**Background**

We are a few friends who share a lakeside cabin. In summer we want to drift about near the shore, lying half in the water. We need a floating air mattress for one adult and will build it ourselves. It needs no propulsion.

**Goals**

- Carry 30 kg of the rider's weight with no more than half of the float's volume under water. The lake bears the rest of the rider.
- Support at least 1.4 m of the body, head included, in one straight line. Legs and an arm may trail.
- Follow small waves: bend at least 25 degrees each way, lengthwise and crosswise.
- Lose no more than a tenth of its lift to one puncture, and be mendable at the cabin.
- Fill by mouth or from our hand pump, whose soft hose has a 16 mm bore. Opening it to the air must take one hand and no more than 30 N.

**Constraints**

- One float, for our own use. Cost matters most: this should be as cheap as we can make it.
- Household hand tools only.
- Inflated, it must fit on a landing stage of 1.5 x 1.05 m.
- Under 1 kg, so that a child can carry it down.
- Inflation pressure up to 0.1 bar.
- Any part of it that someone grabs must take a pull of 100 N along the surface after a day in the water, and 300 N briefly while the rider hauls aboard.
- Fresh water, full sun, calm weather, near the shore. It is a toy for swimmers, not a lifesaving aid.

# The design

**How much air, and in how many pieces**

The rider puts 30 kg on the float and the float itself may weigh 1 kg. With half the volume under water, I need 2 x 31 = 62 litres of air.

One big chamber is the simplest way to hold that, but a single thorn would then take all the lift. Losing no more than a tenth means at least ten separate chambers. Drinks bottles would do it for nothing: 42 of 1.5 litres. At about 30 g each they weigh 1.26 kg, which is over the limit before anything joins them, and they are hard to lie on.

The bladder from a 3 litre wine box suits better. It is free once empty, soft, and has its own valve. Flat it measures 320 x 280 mm. Blown up, it becomes a pillow 264 x 224 mm over its corners and 146 mm thick, holding just under 4 litres. Fifteen give 59 litres, which is too little. Sixteen give 63, which leaves almost nothing for cells gone slack on a hot day. So I take seventeen, which give 67.

**Laying out seventeen pillows**

Inflated edges draw inward, so I set the cells corner to corner, at a pitch of 270 mm one way and 230 mm the other. Two rows, of nine and eight, would be 2.07 m long at best and overhang the landing stage. Four by four is 1,074 x 914 mm, gives barely 1.4 m even on the slant and leaves one cell over. Five columns of three make 1,344 x 684 mm. The sixteenth cell goes behind the last column as a head pillow and the seventeenth beside it, which brings the depth to 914 mm.

Straight across the columns the body would get only about 1.32 m. On the slant, from the first cell to the head pillow, the line is about 1.58 m long. So the rider lies slantwise. The seventeenth cell comes under most of the shoulder that would otherwise hang over the back edge, and the arm on that side trails.

**Joining film that must not be holed or heated**

The bladder has two plies, 0.05 mm of polyethylene inside and 0.07 mm of metallized PET on polyethylene outside. The PET face doesn't heat seal, and heat near the edge could reopen the air seam. Cord through eyelets would put holes in a margin only 12 mm wide that also contains the seam. PET does take adhesive, so I use waterproof cloth tape: coated polyester, 0.5 mm thick, with an acrylic adhesive.

A tape on one face only would peel when the cells are pulled apart. I put one on each face, so that a pull along the surface loads both in shear, and the two stick to each other across the gap. The tape is also the hinge, and it is limp, so waves fold the mat with almost no force.

The margins set the tape's shape. Midway along an edge, their inner borders lie 50 mm apart across the gap, which is a stock roll width. At the corners they close to 32 mm, so scissors taper the ends. The corners are rounded to 3 mm so that they don't lift. There are two lengths: 198 mm between columns and 238 mm between rows. The 25 links take 50 tapes, 26 x 198 + 24 x 238 mm = 10.86 m. A 10 m roll is too short, so I buy a longer one.

In a straight pull the weakest joint is a column link. Its laps on one cell, both faces together, make 2 x 12 x 198 = 4,750 mm². A pull of 100 N gives 21 kPa and 300 N gives 63 kPa, where such adhesive lets go at roughly 300 kPa in a short pull.

I draw the mat as a wave carries it: column folds of 22 and 11 degrees, valley and ridge in turn, and rows straight. The tapes are named after the folds they lie in.

**Air in with one thumb**

A plain plug would leak while it is being pushed home. The press tap that comes with the bladder shuts itself. Many patterns exist, so I save the kind for a 30 mm gland that has a spout, finger wings and a guard cup. Its spout is 16.4 mm outside and goes into our 16 mm hose, or between the lips. Two fingers hook under the wings, and the thumb pushes the rubber dome 6 mm to open the valve.

The dome is the spring. I estimate 13 N holding it shut and 26 N at full stroke. At 0.1 bar the air pushes on the 11.4 mm bell with 102 mm² x 0.01 N/mm² = 1 N, so it can't open the valve. The same pressure pushes the whole tap out of its gland with 707 mm² x 0.01 = 7 N, against a snapped barb.

The gland sits on one shoulder of the pillow, leaning 48 degrees outward. I turn each tap so that its spout rises toward the front and its button looks down along the valley, away from the rider. The cup's rim stands 2 mm above the button, so a stray arm doesn't let the air out.

**Building and mending it**

For one float, nothing is worth a mould or a die. Bladders and taps are saved, and tape is cut by hand.

1. Lever out each tap, then wash and dry the bladder. Hold the gland with a fork between its two collars and press the tap back in until it clicks.
2. Blow up every bladder, dip it and leave it overnight. Reject any that soften, and degrease the margins of the rest.
3. Lay the cells corner to corner and tape each column. Taping must follow inflation, because the edges draw in as a cell fills.
4. Tape each column to the one before it. The upper tape is drawn along the valley under the taps, with its liner still on.
5. Give the adhesive a day, then top up the cells.

A holed cell is peeled out and another taped in. I have yet to try on spare bladders whether the tape comes off without tearing the neighbours' margins, and the cover must open for this.

**What holds, and what I must try**

- *30 kg at half volume:* met on paper, 31 of 67 litres, or 46%. That is an average. Lying slantwise, the rider rests on about twelve cells, which then sit nearly two-thirds under. Nobody can sit on one cell, since it lifts less than 4 kg. The seventeenth cell is there for hot days: sixteen would have only about 1 litre to spare in all, and miss it once they were left slack. Seventeen hold 17 x 3.94 = 67 litres, or 64 with every cell 5% slack, against the 62 that even a float of 1 kg needs. That is only 3% to spare on a drawn volume, so a blown-up cell must first be pushed under in a brimming tub and the overflow measured.
- *1.4 m of support:* met, 1.58 m on the slant.
- *Landing stage:* met, 1,344 x 914 mm lying flat, taps included.
- *Under 1 kg:* met by estimate with bare cells, 0.83 kg. Seventeen bladders with taps are 17 x 35.8 = 609 g, and the tape about 220 g. The finished float meets it only if the cover stays within 0.15 kg.
- *One puncture:* met for the lift, of which one-seventeenth goes, or 6%. Mending at the cabin is still to be tried.
- *Bending:* 30 degrees each way where 25 are asked, met by the bare mat in one direction at a time: the tapes have no hard stop, and the pillows only meet further on. A grid of pillows folds crosswise freely only when its lengthwise folds lie flat. Soft film gives a little of both.
- *0.1 bar:* to be tested. The skin carries about 1 N/mm at the crown, or 15 N on a 15 mm strip, where I expect a seal to bear about 25 N. There is no relief valve, and warming by 15 °C could add 110 kPa x 15/293 = 5.6 kPa, so cells stay slack on hot days.
- *Pull of 100 N after a day:* missed on paper at the free edges of the corner cells, of which the head pillow is one. A pull along its outer side edge toward the cell in front slackens the tape between the two, so the shorter link to the cell beside it takes it alone, 257 mm away: 6 x 50 x 257 / 198² = 1.97 N/mm in each film, or 45 N on 15 mm with the air's share, more than I expect of the seal. In a straight pull the adhesive bears about 14 times the load on paper, which a soaked sample has to confirm.
- *Pull of 300 N:* missed on paper, by the bladder before the tape. In a straight pull each film takes 150 N / 198 mm = 0.76 N/mm on top of the air's 1 N/mm, about 26 N on 15 mm, just over what I expect of the seal. A pull on the head pillow toward the cell in front is worse, since even at the pillow's middle it acts 135 mm from the one link that stays taut: 6 x 150 x 135 / 198² = 3.1 N/mm at the link's end, or 61 N on 15 mm with the air's share. I have no figure for a gland's weld or a tap's barb either, and someone will grab a tap, so the cover must also keep hands off the taps. Hauling aboard across several cells would ease the pull, but nobody can be held to that. For this pull and the 100 N, a light cloth cover round the whole mat must take the load in place of the film. I allow 0.15 kg for it. Both faces of seventeen cells are 2 x 17 x 0.27 x 0.23 = 2.1 m², or about 2.5 m² with the pillows' sides, so cloth, seams and spout pads together may weigh 60 g/m²: thin ripstop, not a bed sheet. Its seams, the mat's bending and the reach to the taps have to be tried.
- *Opening at 30 N or less:* to be tested, 26 N estimated.
- *Pump hose:* met by the bare tap.
- *Full sun:* not shown. I have no figure for how fast sunlight weakens the film, the tape or thin ripstop. The cover's cloth must be a UV-resistant one that shades the rest, and a sample aged in the sun must still take the pulls above.
- *Cost:* not costed. The tape and the cover's cloth are the only things I expect to buy, and I must price both before release.

Two weaknesses stay. The adhesive creeps under a lasting pull above about 15 kPa, or 71 N on a column link, so the float mustn't be moored or hung by one cell. And the upper lip of each spout stands about 6 mm above the crowns, so a rider may feel hard plastic between the pillows. That one is still to be solved: the cover needs a pad over each spout, within its 0.15 kg.

The model that follows doesn't have the cover. I don't release it for building until the cover is drawn, its cloth and the tape are priced, and covered samples, one of them aged in the sun, have held 300 N.

design.py (build123d, millimetres) builds the pieces and their assembly, and ends with product, the parts list, where each made piece names the folder of its shop programs. Its other words: bodies: what moves as one, the first standing still; joins: how the copies of a body hold; joints: a tree, each at 0 in the pose drawn; flexible: thin and springy; stops: copies that meet at the end of a range; springs: their two ends; order: each copy with the way it comes from, and how far; show: about six seconds of the product at work; stands: false if it is held, hung or bolted down; slings: cloth or cord fast to two bodies; yearly: how many are made in a year; spec: the ratings, loads, sizes and flows of such a product; drives: what moves each axis; tools: tool points with their payload.

FILE: design.py
"""Floating air mattress: seventeen emptied wine bladders, each with its press tap, blown up and joined by cloth tape off the roll. It has no motor."""
import functools
import math

from build123d import *


# ---- Grid: five columns along X; the last two have a fourth cell, the head pillow and the one beside it
COLUMNS = "ABCDE"
ROWS = (3, 3, 3, 4, 4)
PITCH_X, PITCH_Y, CORNER_GAP = 270, 230, 2
ROOT_COLUMN, SPINE_ROW, HEAD_ROW = 2, 1, 3
FIRST_TILT = -7
STEEP_FOLD, SHALLOW_FOLD = 22, 11
FOLDS = (STEEP_FOLD, -STEEP_FOLD, SHALLOW_FOLD, -SHALLOW_FOLD)  # + is a valley; the rows lie straight
FOLD_RANGE = 30  # each way from flat in use; there is no hard stop, and the pillows only meet further on
SHOW_FOLD = 20

# ---- Cell: an ordinary used bladder, 320 x 280 when flat, drawn as the air shapes it; it holds 4 litres
CELL_L, CELL_W = PITCH_X - CORNER_GAP, PITCH_Y - CORNER_GAP
CROWN, MARGIN = 73, 12  # the margin is the flat rim round the air, with the bladder's own heat seal in it
EAR_INSET, EAR_DROOP, EAR_TUCK = 15, 7, 2  # the air ends this far from the edges at a corner; the ear beyond it hangs down, and so comes in
AIR_X, AIR_Y = CELL_L / 2 - EAR_INSET, CELL_W / 2 - EAR_INSET
DRAW = 12  # each edge is three straight lengths, and the middle one is drawn in; its spare film lies in fine wrinkles that are left smooth
CREASE_AT = 0.4  # share of the way from an edge's middle to the air's corner: there the rim is creased, and the crease runs out in the flank
ARCH, RIM_TILT = 16, 20  # a long edge that no tape holds arches up between its ears, and its margin tips outward
FRONT, BACK = -1, 1  # the side of a cell's arched edge
ABOVE, BELOW = 1, -1
LINER, OUTER_PLY = 0.05, 0.07  # polyethylene inside; metallized PET on polyethylene outside
FILM = LINER + OUTER_PLY  # the air lays the two plies of a panel on each other, so they are drawn as one wall
# Control net of the pillow from its edge to its middle: place across, share of the crown, share of the draw-in, share of the rim's kinks and arch
PILLOW_NET = ((1, 0, 0, 1), (0.96, 0.06, 0.1, 1), (1, 0.52, 0, 0.5), (0.8, 0.82, 0.4, 0), (CREASE_AT, 0.94, 0.8, 0), (0, 1.06, 1.2, 0))
PATCHES = (slice(0, 5), slice(4, 7), slice(6, 11))  # the net's rows before, between and after the two creases
LAND_X, LAND_Z, LAND_LEAN = 87, 37, 48  # the gland's seat on the right shoulder
LAND_D, DENT_D, DENT_H = 54, 150, 12  # the gland's flange pulls the film flat there, and dents it around
FILM_HOLE_D = 40

# ---- Tapes: lengths of heavy waterproof cloth tape off one 50 mm roll, one on each face of a link.
# Between the margins the two stick to each other, where they are drawn the films' thickness apart
# They go on when the bladders are blown up, and lap each margin over its whole width; scissors taper their ends to clear the ears.
# The laps on one side of a link make 4,700 mm2 or more: 21 kPa of shear under LINK_LOAD and 64 kPa under HAUL_LOAD, where acrylic adhesive lets go at about 300
TAPE_W, TAPE_T = CORNER_GAP + 2 * (DRAW + MARGIN), 0.5
TAPE_END_W, TAPE_BEND_R, TAPE_CORNER_R = CORNER_GAP + 2 * EAR_INSET, 4, 3  # round corners don't lift
COLUMN_TAPE_L, ROW_TAPE_L = 2 * AIR_Y, 2 * AIR_X
TAPE_LIFT = 15  # an upper column tape is drawn along the valley this high, under the taps
LINK_LOAD, HAUL_LOAD = 100, 300  # N on one link: after a day in the water, and while the rider hauls aboard

# ---- Mouldings of the bought gland and tap
WALL, LEAD_IN, ROOT_R, DRAFT = 1.2, 0.4, 0.4, 0.6
SLOPE = math.tan(math.radians(DRAFT))
TAPER = 0.1  # draft of a short collar or step

# ---- Gland, which comes sealed into the bladder; z = 0 is the welded face of its flange
GLAND_BORE, GLAND_H = 30, 19  # wide bag-in-box gland, 30 mm bore
WELD_FLANGE_D, WELD_FLANGE_T = 52, 0.9
HUB_D, HUB_H = FILM_HOLE_D - 0.4, 0.4  # centres it in the film
COLLAR_D, COLLAR_Z, COLLAR_T = 39, 8, 1  # two collars; a fork between them backs the gland when the tap is pressed in

# ---- Tap body; Z is the stem, X the inlet, and the bladder lies toward -X
TAP_TURN = -120  # in its gland, from button uphill: the spout rises toward the front, and the button looks down along the valley, away from the rider
BARREL_D, BARREL_BORE, SEAT_Z = 17.4, 15, -16
SPOUT_D, SPOUT_BORE, SPOUT_Z = 16.4, 14.2, -30  # for the lips or a soft pump hose of 16 mm bore; the bell opens inside it
CUP_D, CUP_Z, CUP_TOP, CUP_MOUTH = 23.6, 6.5, 21.5, 22  # its rim stands 2 above the button, so that only a fingertip gets at it
WING_SPAN, WING_W, WING_T, WING_RIB_H = 46, 12, 1.6, 9  # two fingers hook under the wings against the thumb
STOP_D, STOP_X, STOP_T = 40, -15, 1.3  # stop flange, and its face on the gland
GUSSET_T = 1  # ties the cup to the stop flange
GROOVE_D, GROOVE_W, GROOVE_Z, LIP_Z = 19.6, 1.6, 8, 11  # for the dome's rim
SEAT_D, THROAT_D, THROAT_Z, SEAT_LIP, SEAT_GROOVE = 11.4, 9.8, -13, 0.8, 1
FLOOR_Z = SEAT_Z + WALL
INLET_D, INLET_BORE, INLET_X = 15.6, 13, -25  # open: this is the tap without a first-use plug
SLEEVE_Z, SLEEVE_L, SLEEVE_BORE, SLEEVE_PLAY = 3, 24, 27.4, 0.15  # its axis lies SLEEVE_Z above the inlet's
SEAL_RIBS, SEAL_RIB_W, SEAL_TIGHT = (4, 9, 14), 1.2, 0.2  # depths of the ribs that seal in the gland; 0.4 tight on the diameter
BARB, BARB_LAND, BARB_PLAY = 0.4, 0.8, 0.3  # catches behind the gland
BARB_FLANK = 30  # its catching side slopes so much to the axis: the tap is levered out for washing, and goes back in
GUIDES, GUIDE_T, GUIDE_Z, GUIDE_L, GUIDE_D = 5, 0.9, -0.8, 9, 4.7  # ribs round the stem; the dome's socket lands on them

# ---- Valve stem, in soft polyethylene
STEM_D, STEM_TOP, STROKE = 4.4, 18, 6
NECK_D, NECK_Z, NECK_H = 3.7, 13, 1.4  # for the dome's bead
BELL_Z, BELL_WALL = -10.5, 0.6
BEAD_Z, BEAD_W, BEAD_H = -15.2, 0.6, 0.15  # only this bead on the bell's thin rim meets the seat, and gives to its shape

# ---- Dome button: the tap's spring, and the lid of its barrel; TPE of about 40 Shore D
DOME_TOP, DOME_WALL, DOME_SHOULDER_D, DOME_SHOULDER_Z = 19.5, 0.8, 19.4, 15
DOME_RIM_T, DOME_SEAL_T = 1.4, 1.8  # its rim goes freely into the groove; a narrow band of it is squeezed 11% and seals
DOME_PRELOAD = 2  # its crown and socket are moulded this much higher than they sit: 13 N shut the bell, and 26 N hold it wide open
SOCKET_D, SOCKET_Z, SOCKET_FLARE = 6.8, GUIDE_Z + STROKE, 0.15

PAYLOAD = 30  # kg, at half immersion: a rider who lies over the whole mat, partly in the water

UP = (Align.CENTER, Align.CENTER, Align.MIN)


def point(place, x=0, y=0, z=0):
    return [round(v, 4) for v in (place * Pos(x, y, z)).position]


def way(place, x=0, y=0, z=0):
    return [round(v, 6) for v in (place * Pos(x, y, z)).position - place.position]


def section(points, plane=Plane.XZ, rounded=()):
    """A closed section to revolve or extrude; the corners under rounded get a root radius."""
    with BuildSketch(plane) as sketch:
        with BuildLine():
            Polyline(*points, close=True)
        make_face()
        for corner in rounded:
            fillet(sketch.vertices().sort_by_distance(corner)[0], ROOT_R)
    return sketch.sketch


# ---------------------------------------------------------------- panels
def land(out=0):
    """The plane of the gland's seat, in the cell."""
    lean = math.radians(LAND_LEAN)
    return Plane((LAND_X, 0, LAND_Z), x_dir=(0, 1, 0), z_dir=(math.sin(lean), 0, math.cos(lean))).offset(out)


def kinked(place):
    """The share of the draw-in and of the arch along a rim: all of it between the creases, and none at the air's corners."""
    return min(1, (1 - abs(place)) / (1 - CREASE_AT))


def pillow(side, out, arched):
    """The skin over the air, above or below the seam and grown by out. It flares into the seam, and runs out into four ears."""
    def node(u, rise_u, draw_u, rim_u, v, rise_v, draw_v, rim_v):
        grow, bow = out if rise_u and rise_v else 0, DRAW + MARGIN - EAR_INSET
        return (u * (AIR_X + grow - bow * (rim_u * kinked(v) + (1 - rim_u) * draw_v)),
                v * (AIR_Y + grow - bow * (rim_v * kinked(u) + (1 - rim_v) * draw_u)),
                side * (out + CROWN * rise_u * rise_v) + (ARCH * rim_v * kinked(u) if v * arched > 0 else 0))

    rows = [(-place, *shares) for place, *shares in PILLOW_NET] + list(PILLOW_NET[-2::-1])
    return [Face.make_bezier_surface([[node(*along, *across) for across in rows[j]] for along in rows[i]]) for i in PATCHES for j in PATCHES]


def rim(level, arched):
    """The margin, anticlockwise, as pairs of points across it: at the air and at the edge. There is one at each ear's tip, each end of a tape and each crease."""
    pairs = []
    for turn, across, half in ((0, AIR_X, AIR_Y), (90, AIR_Y, AIR_X), (180, AIR_X, AIR_Y), (-90, AIR_Y, AIR_X)):
        frame, free = Pos(0, 0, level) * Rot(0, 0, turn), bool(arched) and turn == 90 * arched
        tip = EAR_INSET - EAR_TUCK
        points = [((across, -half, 0), (across + tip, -half - tip, -EAR_DROOP))]
        for place in (-1, -CREASE_AT, CREASE_AT, 1):
            root, lift = across - (DRAW + MARGIN - EAR_INSET) * kinked(place), ARCH * kinked(place) * free
            points.append(((root, place * half, lift), (root + MARGIN, place * half, lift - MARGIN * math.tan(math.radians(RIM_TILT)) * free)))
        pairs += [[(frame * Pos(*end)).position for end in pair] for pair in points]
    return pairs


def facet(*corners):
    """A flat face through these corners; where two fall together it has one less."""
    return Face(Wire.make_polygon([a for a, b in zip(corners, corners[1:] + corners[:1]) if (a - b).length > FILM / 10]))


@functools.cache
def inflated(side, out, arched):
    """All that lies behind a panel's inner (out = 0) or outer face, to well past the seam."""
    def past(place):
        return Vector(place.X, place.Y, -side * 2 * ARCH)

    pairs = rim(side * out, arched)
    faces = [*pillow(side, out, arched), facet(*(past(edge) for _, edge in pairs))]
    for (root, edge), (next_root, next_edge) in zip(pairs, pairs[1:] + pairs[:1]):
        faces += [facet(root, edge, next_edge, next_root), facet(edge, past(edge), past(next_edge), next_edge)]
    with BuildPart() as half:
        add(Solid(Shell(faces)).fix())
        if side == ABOVE:
            with Locations(land(out)):
                Cone(LAND_D / 2, DENT_D / 2, DENT_H, align=UP, mode=Mode.SUBTRACT)
    return half.part


def film_panel(side, arched=0):
    """One face of a bladder. All seventeen bladders are alike; those of the outer rows differ only in how their free edge lies."""
    with BuildPart() as panel:
        add(inflated(side, FILM, arched))
        add(inflated(side, 0, arched), mode=Mode.SUBTRACT)
        if side == ABOVE:
            with Locations(land()):
                Cylinder(FILM_HOLE_D / 2, 8 * FILM, mode=Mode.SUBTRACT)
    return panel.part


def make_top_panel():
    return film_panel(ABOVE)


def make_front_top_panel():
    return film_panel(ABOVE, FRONT)


def make_back_top_panel():
    return film_panel(ABOVE, BACK)


def make_bottom_panel():
    return film_panel(BELOW)


def make_outer_bottom_panel():
    return film_panel(BELOW, FRONT)


# ---------------------------------------------------------------- tapes
def tape_corners(length):
    """The corners of a length of tape, anticlockwise, along Y: as wide as the roll between the creases, and tapered from there."""
    edge = ((TAPE_END_W, -1), (TAPE_W, -CREASE_AT), (TAPE_W, CREASE_AT), (TAPE_END_W, 1))
    return [(side * width / 2, side * place * length / 2) for side in (1, -1) for width, place in edge]


def tape_outline(length):
    with BuildSketch() as blank:
        Polygon(*tape_corners(length), align=None)
        fillet(blank.vertices(), TAPE_CORNER_R)
    return blank.sketch


def folded_tape(length, fold):
    """A tape as it lies in a fold about Y, each wing lifted by half of it; the planes of its underside meet in the origin."""
    half = math.radians(fold / 2)
    reach = TAPE_W / 2 + TAPE_T
    low, thick = reach * math.tan(half), TAPE_T / math.cos(half)
    with BuildPart() as tape:
        with BuildSketch(Plane.XZ):
            with BuildLine():
                for lift, radius in ((0, TAPE_BEND_R + TAPE_T), (thick, TAPE_BEND_R)):
                    FilletPolyline((-reach, low + lift), (0, lift), (reach, low + lift), radius=radius)
                for x in (-reach, reach):
                    Line((x, low), (x, low + thick))
            make_face()
        extrude(amount=length, both=True)
        with BuildPart(mode=Mode.INTERSECT):  # each wing is cut square to itself
            for side, keep in ((1, Keep.TOP), (-1, Keep.BOTTOM)):
                with BuildPart():
                    extrude(Rot(0, -side * fold / 2, 0) * tape_outline(length), amount=10 * TAPE_T, both=True)
                    split(bisect_by=Plane.YZ, keep=keep)
    return tape.part


def make_row_tape():
    with BuildPart() as tape:
        extrude(tape_outline(ROW_TAPE_L), amount=TAPE_T, dir=(0, 0, 1))
    return tape.part


def make_steep_column_tape():
    return folded_tape(COLUMN_TAPE_L, STEEP_FOLD)


def make_shallow_column_tape():
    return folded_tape(COLUMN_TAPE_L, SHALLOW_FOLD)


# ---------------------------------------------------------------- gland and tap
def gland_bore(z):
    """Radius of the gland's bore, which opens toward the tap."""
    return GLAND_BORE / 2 + (z + WELD_FLANGE_T) * SLOPE


def barrel_bore(z):
    """Radius of the barrel's bore, which opens toward the dome."""
    return BARREL_BORE / 2 - (LIP_Z - z) * SLOPE


def make_gland():
    neck, collar = gland_bore(GLAND_H / 2) + WALL, COLLAR_D / 2
    roots = [(neck, z) for z in (HUB_H + TAPER, COLLAR_Z - TAPER, COLLAR_Z + COLLAR_T + TAPER, GLAND_H - WALL - TAPER)]
    with BuildPart() as gland:
        revolve(section([
            (gland_bore(-WELD_FLANGE_T), -WELD_FLANGE_T), (WELD_FLANGE_D / 2, -WELD_FLANGE_T), (WELD_FLANGE_D / 2, 0),  # weld flange
            (HUB_D / 2, 0), (HUB_D / 2 - HUB_H / 2, HUB_H), roots[0],  # hub
            roots[1], (collar, COLLAR_Z), (collar, COLLAR_Z + COLLAR_T), roots[2],  # lower collar
            roots[3], (collar, GLAND_H - WALL), (collar, GLAND_H),  # upper collar
            (gland_bore(GLAND_H) + LEAD_IN, GLAND_H), (gland_bore(GLAND_H - LEAD_IN), GLAND_H - LEAD_IN)], rounded=roots), Axis.Z)
    return gland.part


def seat(z):
    """Radius of the conical seat."""
    return SEAT_D / 2 - (SEAT_D - THROAT_D) / 2 * (z - SEAT_Z) / (THROAT_Z - SEAT_Z)


def seat_room():
    """The spout's bore, the conical seat, and the room over it for the back of the bell."""
    with BuildPart() as room:
        revolve(section([(0, SPOUT_Z), (SPOUT_BORE / 2, SPOUT_Z), (SPOUT_BORE / 2 + (SPOUT_Z - SEAT_Z) * SLOPE, SEAT_Z), (SEAT_D / 2, SEAT_Z),
                         (THROAT_D / 2, THROAT_Z), (GUIDE_D / 2, GUIDE_Z - GUIDE_L), (0, GUIDE_Z - GUIDE_L)]), Axis.Z)
    return room.part


def barrel_room():
    """The valve's room round the seat's lip and up to the dome, less the ribs that guide the stem."""
    root, tip = GUIDE_T / 2 + (GUIDE_Z - SEAT_Z) * SLOPE, GUIDE_T / 2
    with BuildPart() as room:
        revolve(section([(0, THROAT_Z), (THROAT_D / 2 + SEAT_LIP, THROAT_Z), (barrel_bore(FLOOR_Z) - SEAT_GROOVE, FLOOR_Z),
                         (barrel_bore(FLOOR_Z), FLOOR_Z), (barrel_bore(LIP_Z), LIP_Z), (0, LIP_Z)]), Axis.Z)
        rib = section([(-root, SEAT_Z), (root, SEAT_Z), (tip, GUIDE_Z), (-tip, GUIDE_Z)], Plane.YZ.offset(GUIDE_T))
        for turn in PolarLocations(0, GUIDES).locations:
            extrude(turn * rib, amount=BARREL_BORE / 2, dir=way(turn, x=1), mode=Mode.SUBTRACT)
        with Locations((0, 0, THROAT_Z)):
            Cylinder(GUIDE_D / 2, GUIDE_Z - THROAT_Z, align=UP)
    return room.part


def inlet_room():
    """The passage from the bladder to the barrel."""
    with BuildPart() as room:
        revolve(section([(0, 0), (0, INLET_BORE / 2 + INLET_X * SLOPE), (INLET_X, INLET_BORE / 2), (INLET_X, 0)], Plane.XY), Axis.X)
        Cone(barrel_bore(-LIP_Z), barrel_bore(LIP_Z), 2 * LIP_Z, mode=Mode.SUBTRACT)
    return room.part


def on_sleeve(depth, proud):
    """A point of the sleeve's skin, proud of the gland's bore at that depth."""
    return STOP_X - depth, gland_bore(GLAND_H - depth) + proud


def make_tap_body():
    barrel, cup, rim = BARREL_D / 2, CUP_D / 2, STOP_D / 2 + 1
    groove_in, groove_out = (GROOVE_D - GROOVE_W) / 2, (GROOVE_D + GROOVE_W) / 2
    back, front = STOP_X + rim * SLOPE, STOP_X + STOP_T - rim * SLOPE
    catch, run = GLAND_H + WELD_FLANGE_T + BARB_PLAY, 1 / math.tan(math.radians(BARB_FLANK))
    crest = catch + BARB * run
    ribs = [on_sleeve(depth + along * SEAL_RIB_W, proud) for depth in SEAL_RIBS
            for along, proud in ((-0.5, -SLEEVE_PLAY), (0, SEAL_TIGHT), (0.5, -SLEEVE_PLAY))]
    with BuildPart() as body:
        # stop flange, drafted on both faces from the parting
        extrude(section([(STOP_X, 0), (back, -rim), (front, -rim), (STOP_X + STOP_T, 0), (front, rim), (back, rim)], Plane.XY.offset(SLEEVE_Z)), amount=rim, both=True)
        with Locations(Plane.YZ.offset(STOP_X) * Pos(0, SLEEVE_Z)):
            Cylinder(STOP_D / 2, 4 * STOP_T, mode=Mode.INTERSECT)
        # spout and barrel, with the cup that guards the dome and the groove that holds its rim
        revolve(section([
            (0, SPOUT_Z), (SPOUT_D / 2 - LEAD_IN, SPOUT_Z), (SPOUT_D / 2, SPOUT_Z + LEAD_IN), (barrel - 2 * TAPER, SEAT_Z), (barrel, CUP_Z - TAPER),
            (cup, CUP_Z), (cup, CUP_TOP), (CUP_MOUTH / 2, CUP_TOP), (groove_out, LIP_Z), (groove_out, GROOVE_Z), (groove_in, GROOVE_Z),
            (groove_in, LIP_Z - LEAD_IN), (groove_in - LEAD_IN, LIP_Z), (0, LIP_Z)], rounded=[(barrel, CUP_Z - TAPER)]), Axis.Z)
        # finger wings, each with a rib up to the cup
        with BuildSketch(Plane.XY.offset(CUP_Z)):
            SlotOverall(WING_SPAN, WING_W, rotation=90)
            Circle((CUP_D + CUP_MOUTH) / 4, mode=Mode.SUBTRACT)
        extrude(amount=WING_T)
        for side in (1, -1):
            extrude(section([(side * (cup - LEAD_IN), CUP_Z + WING_T), (side * (WING_SPAN / 2 - WALL), CUP_Z + WING_T),
                             (side * (cup - LEAD_IN), CUP_Z + WING_T + WING_RIB_H)], Plane.YZ), amount=WALL / 2, both=True)
        # inlet tube
        revolve(section([(-BARREL_BORE / 4, 0), (-BARREL_BORE / 4, INLET_D / 2), (STOP_X + STOP_T / 2, INLET_D / 2),
                         (INLET_X, INLET_D / 2 + (INLET_X - STOP_X) * SLOPE), (INLET_X, 0)]), Axis.X)
        # gusset
        with BuildSketch(Plane.XZ):
            with Locations((STOP_X + STOP_T / 2, (INLET_D - WALL) / 2)):
                Rectangle(-STOP_X - STOP_T / 2 - cup + LEAD_IN, CUP_TOP - LEAD_IN - (INLET_D - WALL) / 2, align=(Align.MIN, Align.MIN))
        extrude(amount=GUSSET_T / 2, both=True)
        # sleeve, with its sealing ribs and its barb
        revolve(Pos(0, 0, SLEEVE_Z) * section([
            on_sleeve(-STOP_T / 2, -SLEEVE_PLAY), *ribs,
            on_sleeve(catch - SLEEVE_PLAY * run, -SLEEVE_PLAY), on_sleeve(crest, BARB), on_sleeve(crest + BARB_LAND, BARB), on_sleeve(SLEEVE_L, -2 * SLEEVE_PLAY),
            (STOP_X - SLEEVE_L, SLEEVE_BORE / 2 + SLEEVE_L * SLOPE), (STOP_X + STOP_T / 2, SLEEVE_BORE / 2)]), Axis((0, 0, SLEEVE_Z), (1, 0, 0)))
        for room in (inlet_room(), barrel_room(), seat_room()):
            add(room, mode=Mode.SUBTRACT)
    return body.part


def make_valve_stem():
    stem, hollow = STEM_D / 2, BELL_Z - 2 * BELL_WALL
    bell = [(seat(z) - back, z) for z, back in (
        (THROAT_Z, BEAD_H), (BEAD_Z + BEAD_W, BEAD_H), (BEAD_Z + BEAD_W / 2, 0), (BEAD_Z - BEAD_W / 2, 0), (BEAD_Z - BEAD_W, BEAD_H),
        (SEAT_Z, BEAD_H), (SEAT_Z, BEAD_H + BELL_WALL), (THROAT_Z - BELL_WALL / 2, BEAD_H + BELL_WALL))]
    with BuildPart() as valve:
        revolve(section([
            (0, STEM_TOP), (stem - 2 * LEAD_IN, STEM_TOP), (stem, STEM_TOP - 3 * LEAD_IN),  # head
            (stem, NECK_Z + NECK_H), (NECK_D / 2, NECK_Z + NECK_H - TAPER), (NECK_D / 2, NECK_Z + TAPER), (stem, NECK_Z),  # neck
            (stem, BELL_Z), *bell, (stem, hollow), (0, hollow)]), Axis.Z)
    return valve.part


def make_dome_button(lift=0):
    """As it sits, its crown pulled down by the stem. With lift = DOME_PRELOAD it has the shape in which it is moulded."""
    inner, outer = (GROOVE_D - DOME_RIM_T) / 2, (GROOVE_D + DOME_RIM_T) / 2
    socket, bore, shoulder = SOCKET_D / 2, STEM_D / 2, DOME_SHOULDER_D / 2
    band, band_z = (DOME_SEAL_T - DOME_RIM_T) / 2, (GROOVE_Z + LIP_Z) / 2
    root, fall = STEM_TOP + lift - DOME_WALL / 4, 0.2 * lift  # where the crown leaves the socket, and its slope there
    with BuildPart() as dome:
        with BuildSketch(Plane.XZ):
            with BuildLine():
                skirt = Polyline(
                    (shoulder - DOME_WALL, DOME_SHOULDER_Z), (inner, LIP_Z), (inner, band_z + LEAD_IN), (inner - band, band_z), (inner, band_z - LEAD_IN),
                    (inner, GROOVE_Z), (outer, GROOVE_Z),
                    (outer, band_z - LEAD_IN), (outer + band, band_z), (outer, band_z + LEAD_IN), (outer, LIP_Z), (shoulder, DOME_SHOULDER_Z))
                Spline(skirt @ 1, (socket, root + 1.25 * DOME_WALL), (0, DOME_TOP + lift), tangents=(skirt % 1, (-1, fall), (-1, 0)))
                hub = Polyline(*((r, z + lift) for r, z in (
                    (0, DOME_TOP), (0, STEM_TOP), (bore - 2 * LEAD_IN, STEM_TOP), (bore, STEM_TOP - 3 * LEAD_IN),  # socket for the stem's head
                    (bore, NECK_Z + NECK_H), (NECK_D / 2, NECK_Z + NECK_H - TAPER), (NECK_D / 2, NECK_Z + NECK_H / 2), (bore, NECK_Z),  # bead
                    (bore + SOCKET_FLARE, SOCKET_Z), (socket - SOCKET_FLARE, SOCKET_Z))), (socket, root))
                Spline(hub @ 1, skirt @ 0, tangents=((1, -fall), skirt % 0))
            make_face()
        revolve(axis=Axis.Z)
    return dome.part


# ---------------------------------------------------------------- where it all stands
def laid_out():
    """The place of each cell by (column, row), with the lowest belly on z = 0."""
    places, edge = {}, Rot(0, -FIRST_TILT, 0)
    for column, (rows, fold) in enumerate(zip(ROWS, (*FOLDS, 0))):
        for row in range(rows):
            places[column, row] = edge * Pos(PITCH_X / 2, (row - SPINE_ROW) * PITCH_Y, 0)
        edge = edge * Pos(PITCH_X, 0, 0) * Rot(0, -fold, 0)
    belly = inflated(BELOW, FILM, 0)
    lowest = min((place * belly).bounding_box().min.Z for (_, row), place in places.items() if row == SPINE_ROW)
    return {cell: Pos(-edge.position.X / 2, 0, -lowest) * place for cell, place in places.items()}


def hinge(near, far):
    """The frame of the fold between two cells, Y along it and Z halving its angle; and that angle."""
    if near[0] != far[0]:
        fold = FOLDS[near[0]]
        return CELLS[near] * Pos(PITCH_X / 2, 0, 0) * Rot(0, -fold / 2, 0), fold
    return CELLS[near] * Pos(0, PITCH_Y / 2, 0) * Rot(0, 0, 90), 0


def tape_places(name):
    """Two tapes on each link: one inside the fold, one outside it."""
    for link in TAPES[name]:
        frame, fold = hinge(*link)
        for lift in (FILM, -FILM - TAPE_T):
            yield frame * Rot(0, 180 if fold < 0 else 0, 0) * Pos(0, 0, lift / math.cos(math.radians(fold / 2)))


def free_edge(cell):
    """The side on which a cell has a long edge without a neighbour, or 0."""
    column, row = cell
    return FRONT if row == 0 else BACK if row == ROWS[column] - 1 else 0


CELLS = laid_out()
COLUMN_LINKS = [((column, row), (column + 1, row)) for column, row in CELLS if (column + 1, row) in CELLS]
ROW_LINKS = [((column, row), (column, row + 1)) for column, row in CELLS if (column, row + 1) in CELLS]
TAPES = {
    "Steep column tape": [link for link in COLUMN_LINKS if abs(hinge(*link)[1]) == STEEP_FOLD],
    "Shallow column tape": [link for link in COLUMN_LINKS if abs(hinge(*link)[1]) == SHALLOW_FOLD],
    "Row tape": ROW_LINKS,
}
PANELS = {name: [cell for cell in CELLS if free_edge(cell) in sides] for name, sides in (
    ("Front top panel", [FRONT]), ("Top panel", [0]), ("Back top panel", [BACK]), ("Outer bottom panel", [FRONT, BACK]), ("Bottom panel", [0]))}
GLAND_AT = land().location
TAP_AT = GLAND_AT * Rot(0, 0, TAP_TURN) * Plane((0, -SLEEVE_Z, GLAND_H - STOP_X), x_dir=(0, 0, 1), z_dir=(0, 1, 0)).location

if __name__ == "__main__":
    front_top_panel, top_panel, back_top_panel = make_front_top_panel(), make_top_panel(), make_back_top_panel()
    outer_bottom_panel, bottom_panel, gland = make_outer_bottom_panel(), make_bottom_panel(), make_gland()
    tap_body, dome_button, valve_stem = make_tap_body(), make_dome_button(), make_valve_stem()
    steep_tape, shallow_tape, row_tape = make_steep_column_tape(), make_shallow_column_tape(), make_row_tape()
    assembly = Compound(children=[
        *[CELLS[cell] * front_top_panel for cell in PANELS["Front top panel"]],  # Front top panel
        *[CELLS[cell] * top_panel for cell in PANELS["Top panel"]],  # Top panel
        *[CELLS[cell] * back_top_panel for cell in PANELS["Back top panel"]],  # Back top panel
        *[CELLS[cell] * Rot(0, 0, 180 if free_edge(cell) == BACK else 0) * outer_bottom_panel for cell in PANELS["Outer bottom panel"]],  # Outer bottom panel
        *[CELLS[cell] * bottom_panel for cell in PANELS["Bottom panel"]],  # Bottom panel
        *[cell * GLAND_AT * gland for cell in CELLS.values()],  # Gland
        *[cell * TAP_AT * tap_body for cell in CELLS.values()],  # Tap body
        *[cell * TAP_AT * dome_button for cell in CELLS.values()],  # Dome button
        *[cell * TAP_AT * valve_stem for cell in CELLS.values()],  # Valve stem
        *[place * steep_tape for place in tape_places("Steep column tape")],  # Steep column tape
        *[place * shallow_tape for place in tape_places("Shallow column tape")],  # Shallow column tape
        *[place * row_tape for place in tape_places("Row tape")],  # Row tape
    ])


# ---------------------------------------------------------------- how it holds together and moves
NUMBER = {cell: n for n, cell in enumerate(CELLS, 1)}
LINK_TAPES = {link: [f"{name}-{2 * k + 1}", f"{name}-{2 * k + 2}"] for name, links in TAPES.items() for k, link in enumerate(links)}
OUTWARD = sorted(CELLS, key=lambda cell: (abs(cell[1] - SPINE_ROW), abs(cell[0] - ROOT_COLUMN)))
# The middle row carries the four column folds, and each column its own row folds; the other tapes fold along with them.
# They tie the links of a row fold together, which moves once the columns lie flat; soft film does a little of both at once
HINGES = sorted([link for link in COLUMN_LINKS if link[0][1] == SPINE_ROW] + ROW_LINKS, key=lambda link: max(map(OUTWARD.index, link)))
MIDDLE = OUTWARD[0]


def named(what, *cells):
    return f"{what} " + "-".join(f"{COLUMNS[column]}{row + 1}" for column, row in cells)


def copy_of(piece, cell):
    """A cell's copy of a piece; of a top or bottom panel, the one that lies as its row does."""
    for name, cells in PANELS.items():
        if cell in cells and name.lower().endswith(piece.lower()):
            return f"{name}-{cells.index(cell) + 1}"
    return f"{piece}-{NUMBER[cell]}"


def faces_of(link):
    """Each tape of a link, with the panel that it lies on and the side that it comes from."""
    sides = [("Top panel", ABOVE), ("Bottom panel", BELOW)]
    return [(name, *side) for name, side in zip(LINK_TAPES[link], sides if hinge(*link)[1] >= 0 else sides[::-1])]


def fold_joint(link):
    """A taped link as a hinge that the water moves; turning it forward lifts the cell that lies further out."""
    frame, fold = hinge(*link)
    on, moves = sorted(link, key=OUTWARD.index)
    return {"name": named("fold", *link), "type": "hinge", "on": named("cell", on), "moves": named("cell", moves),
            "at": point(frame), "axis": way(frame, y=-1 if on == link[0] else 1),
            "range": [-FOLD_RANGE - fold, FOLD_RANGE - fold], "flexes": LINK_TAPES[link][0], "holds_by": "load",
            **({"after": folds(COLUMN_LINKS, lambda fold: 0)} if link in TAPES["Row tape"] else {})}


def tap_joint(cell):
    """A thumb opens the valve, and the dome shuts it. The cell's air pushes harder on the dome than on the bell, and so helps to keep it shut."""
    tap = CELLS[cell] * TAP_AT
    return {"name": named("tap", cell), "type": "slide", "on": named("cell", cell), "moves": named("stem", cell),
            "at": point(tap), "axis": way(tap, z=-1), "range": [0, STROKE], "flexes": copy_of("Dome button", cell)}


def bladder_step(cell):
    """An emptied bladder is washed and dried, its tap is pressed back into the gland up to the flange, and it is blown up."""
    return {"group": named("bladder", cell), "steps": [
        {"put": [copy_of(piece, cell) for piece in ("Top panel", "Bottom panel", "Gland")]},
        {"put": [copy_of(piece, cell) for piece in ("Tap body", "Dome button", "Valve stem")], "from": way(CELLS[cell] * TAP_AT, x=1), "travel": SLEEVE_L + 2}]}


def tape_step(link, name, side):
    """A tape is laid on the two degreased margins, from ear to ear, and squeezed down by hand against the other."""
    frame = hinge(*link)[0]
    if side == ABOVE and link in COLUMN_LINKS:
        return {"put": [name], "path": [way(frame, z=TAPE_LIFT), way(frame, y=-(link[0][1] + 1) * PITCH_Y)]}
    return {"put": [name], "from": way(frame, z=side), "travel": 2 * CROWN}


def link_steps(links):
    return [tape_step(link, name, side) for link in links for name, _, side in faces_of(link)]


def column_steps(column):
    """Blown-up bladders are laid ear to ear and taped into a column, and this to the column before it."""
    cells = [cell for cell in CELLS if cell[0] == column]
    laid = [step for cell in cells for step in ({"put": [named("@bladder", cell)], "from": way(CELLS[cell], y=1), "travel": 60},
                                                *link_steps(link for link in ROW_LINKS if link[1] == cell))]
    return [{"group": f"column {COLUMNS[column]}", "steps": laid},
            {"put": [f"@column {COLUMNS[column]}"], "from": way(CELLS[cells[0]], x=1), "travel": 60},
            *link_steps(link for link in COLUMN_LINKS if link[1][0] == column)]


def folds(links, angle):
    """Joint values that bring these hinges from their fold at rest to angle(that fold)."""
    return {named("fold", *link): angle(hinge(*link)[1]) - hinge(*link)[1] for link in links if link in HINGES}


def pull(cell, newtons, **toward):
    """A pull on a cell in the plane of its seams, away from the rest of the mat."""
    return {"on": copy_of("Top panel", cell), "newtons": newtons, "way": way(CELLS[cell], **toward), "at": point(CELLS[cell], z=CROWN)}


def taps(stroke):
    return {named("tap", cell): stroke for cell in CELLS}


BLADDER = "used bag-in-box wine bladder 3 L, 320 x 280, two plies, metallized PET outside, with gland 30"
TAP = "bag-in-box press tap for gland 30, with guard cup, finger wings and spout"

product = {
    "name": "Floating air mattress boat of wine bladders",
    "yearly": 1,  # a home-made one-off, of saved bladders with their taps and a roll of tape
    "pieces": {
        # a panel's material is that of its outer face, which takes adhesive; its two plies, mostly polyethylene, weigh 116 g a square metre
        **{name: {"bought": BLADDER, "material": "PET", "finish": "#c3d0de plastic", "flexible": True, "grams": 10.3 if "top" in name.lower() else 10.4} for name in PANELS},
        "Gland": {"bought": BLADDER, "material": "HDPE", "finish": "white plastic", "grams": 4.3},
        "Tap body": {"bought": TAP, "material": "HDPE", "finish": "black plastic", "grams": 9.1},
        "Dome button": {"bought": TAP, "material": "TPE", "finish": "#3a1512 plastic", "grams": 1.2},
        "Valve stem": {"bought": TAP, "material": "LDPE", "finish": "black plastic", "grams": 0.5},
        # polyethylene-coated polyester cloth, whose cut edges don't fray, with a waterproof acrylic adhesive; two lengths in all, named by the fold that they lie in
        **{name: {"folder": name.lower().replace(" ", "_"), "material": "fabric", "finish": "#66727f plastic", "flexible": True} for name in TAPES},
    },
    "bodies": {
        **{named("cell", cell): [copy_of(piece, cell) for piece in ("Top panel", "Bottom panel", "Gland", "Tap body")]
           + [name for link, names in LINK_TAPES.items() if link[0] == cell for name in names] for cell in OUTWARD},
        # the dome is the spring between the two: its socket goes with the stem, and its rim stays in the tap body's groove
        **{named("stem", cell): [copy_of("Valve stem", cell), copy_of("Dome button", cell)] for cell in CELLS},
    },
    "joins": [  # the welds are the heat seals that a bladder comes with; the glue is the tapes' own waterproof acrylic adhesive, in shear on degreased PET
        *[[copy_of(a, cell), copy_of(b, cell), how] for cell in CELLS for a, b, how in (
            ("Top panel", "Bottom panel", "weld"), ("Gland", "Top panel", "weld"), ("Tap body", "Gland", "press"), ("Tap body", "Gland", "snap"),
            ("Valve stem", "Dome button", "snap"), ("Dome button", "Tap body", "press"))],
        *[[tape, copy_of(panel, cell), "glue"] for link in LINK_TAPES for tape, panel, _ in faces_of(link) for cell in link],
    ],
    "joints": [*map(fold_joint, HINGES), *map(tap_joint, CELLS)],
    "slings": [[name, *(named("cell", cell) for cell in link)] for link, names in LINK_TAPES.items() for name in (names[1:] if link in HINGES else names)],
    "springs": [{"copy": copy_of("Dome button", cell), "from": [named("cell", cell), point(place * TAP_AT, z=GROOVE_Z)],
                 "to": [named("stem", cell), point(place * TAP_AT, z=STEM_TOP)]} for cell, place in CELLS.items()],
    "stops": [{"joint": named("tap", cell), "at": at, "between": [copy_of(piece, cell), copy_of("Tap body", cell)]} for cell in CELLS
              for at, piece in ((0, "Valve stem"), (STROKE, "Dome button"))],
    "drives": [],  # waves move the folds and a thumb the taps: there is no motor, supply, board or cable
    "order": [*map(bladder_step, CELLS), *[step for column in range(len(ROWS)) for step in column_steps(column)]],
    "show": [
        {"move": folds(COLUMN_LINKS, lambda fold: -fold), "seconds": 1.3},
        {"move": folds(HINGES, lambda fold: 0), "seconds": 0.8},
        {"move": folds(ROW_LINKS, lambda fold: SHOW_FOLD), "seconds": 0.9},
        {"move": folds(ROW_LINKS, lambda fold: -SHOW_FOLD), "seconds": 1.2},
        {"move": folds(ROW_LINKS, lambda fold: fold), "seconds": 0.7},
        {"move": taps(STROKE), "seconds": 0.6},
        {"move": {**folds(COLUMN_LINKS, lambda fold: fold), **taps(0)}, "seconds": 0.9}],
    "stands": False,  # it is afloat: the water holds it up, not a hand or a bolt
    # Each cell floats its own share of the payload, and the rider's body spreads it: the tapes pass no moment
    "tools": [{"on": copy_of("Top panel", cell), "at": point(place, z=CROWN), "payload_kg": PAYLOAD / len(CELLS)} for cell, place in CELLS.items()],
    "spec": {
        "grams": 830,
        "use": "outdoor, wet",
        "loads": [{"in": copy_of("Top panel", MIDDLE), "bar": 0.1}, {"joint": named("tap", MIDDLE), "newtons": 30},
                  pull((0, SPINE_ROW), LINK_LOAD, x=-1), pull((len(ROWS) - 1, HEAD_ROW), HAUL_LOAD, y=1)],
        "flows": [{"of": "air", "bar": 0.1, "in": point(CELLS[MIDDLE] * TAP_AT, x=INLET_X + 2),
                   "out": point(CELLS[MIDDLE] * TAP_AT, z=SPOUT_Z + 2), "open": {named("tap", MIDDLE): STROKE},
                   "shut": {named("tap", MIDDLE): 0}, "bore": 2}],  # a ring gap round the stem, as large in all as an 8 mm bore
    },
}
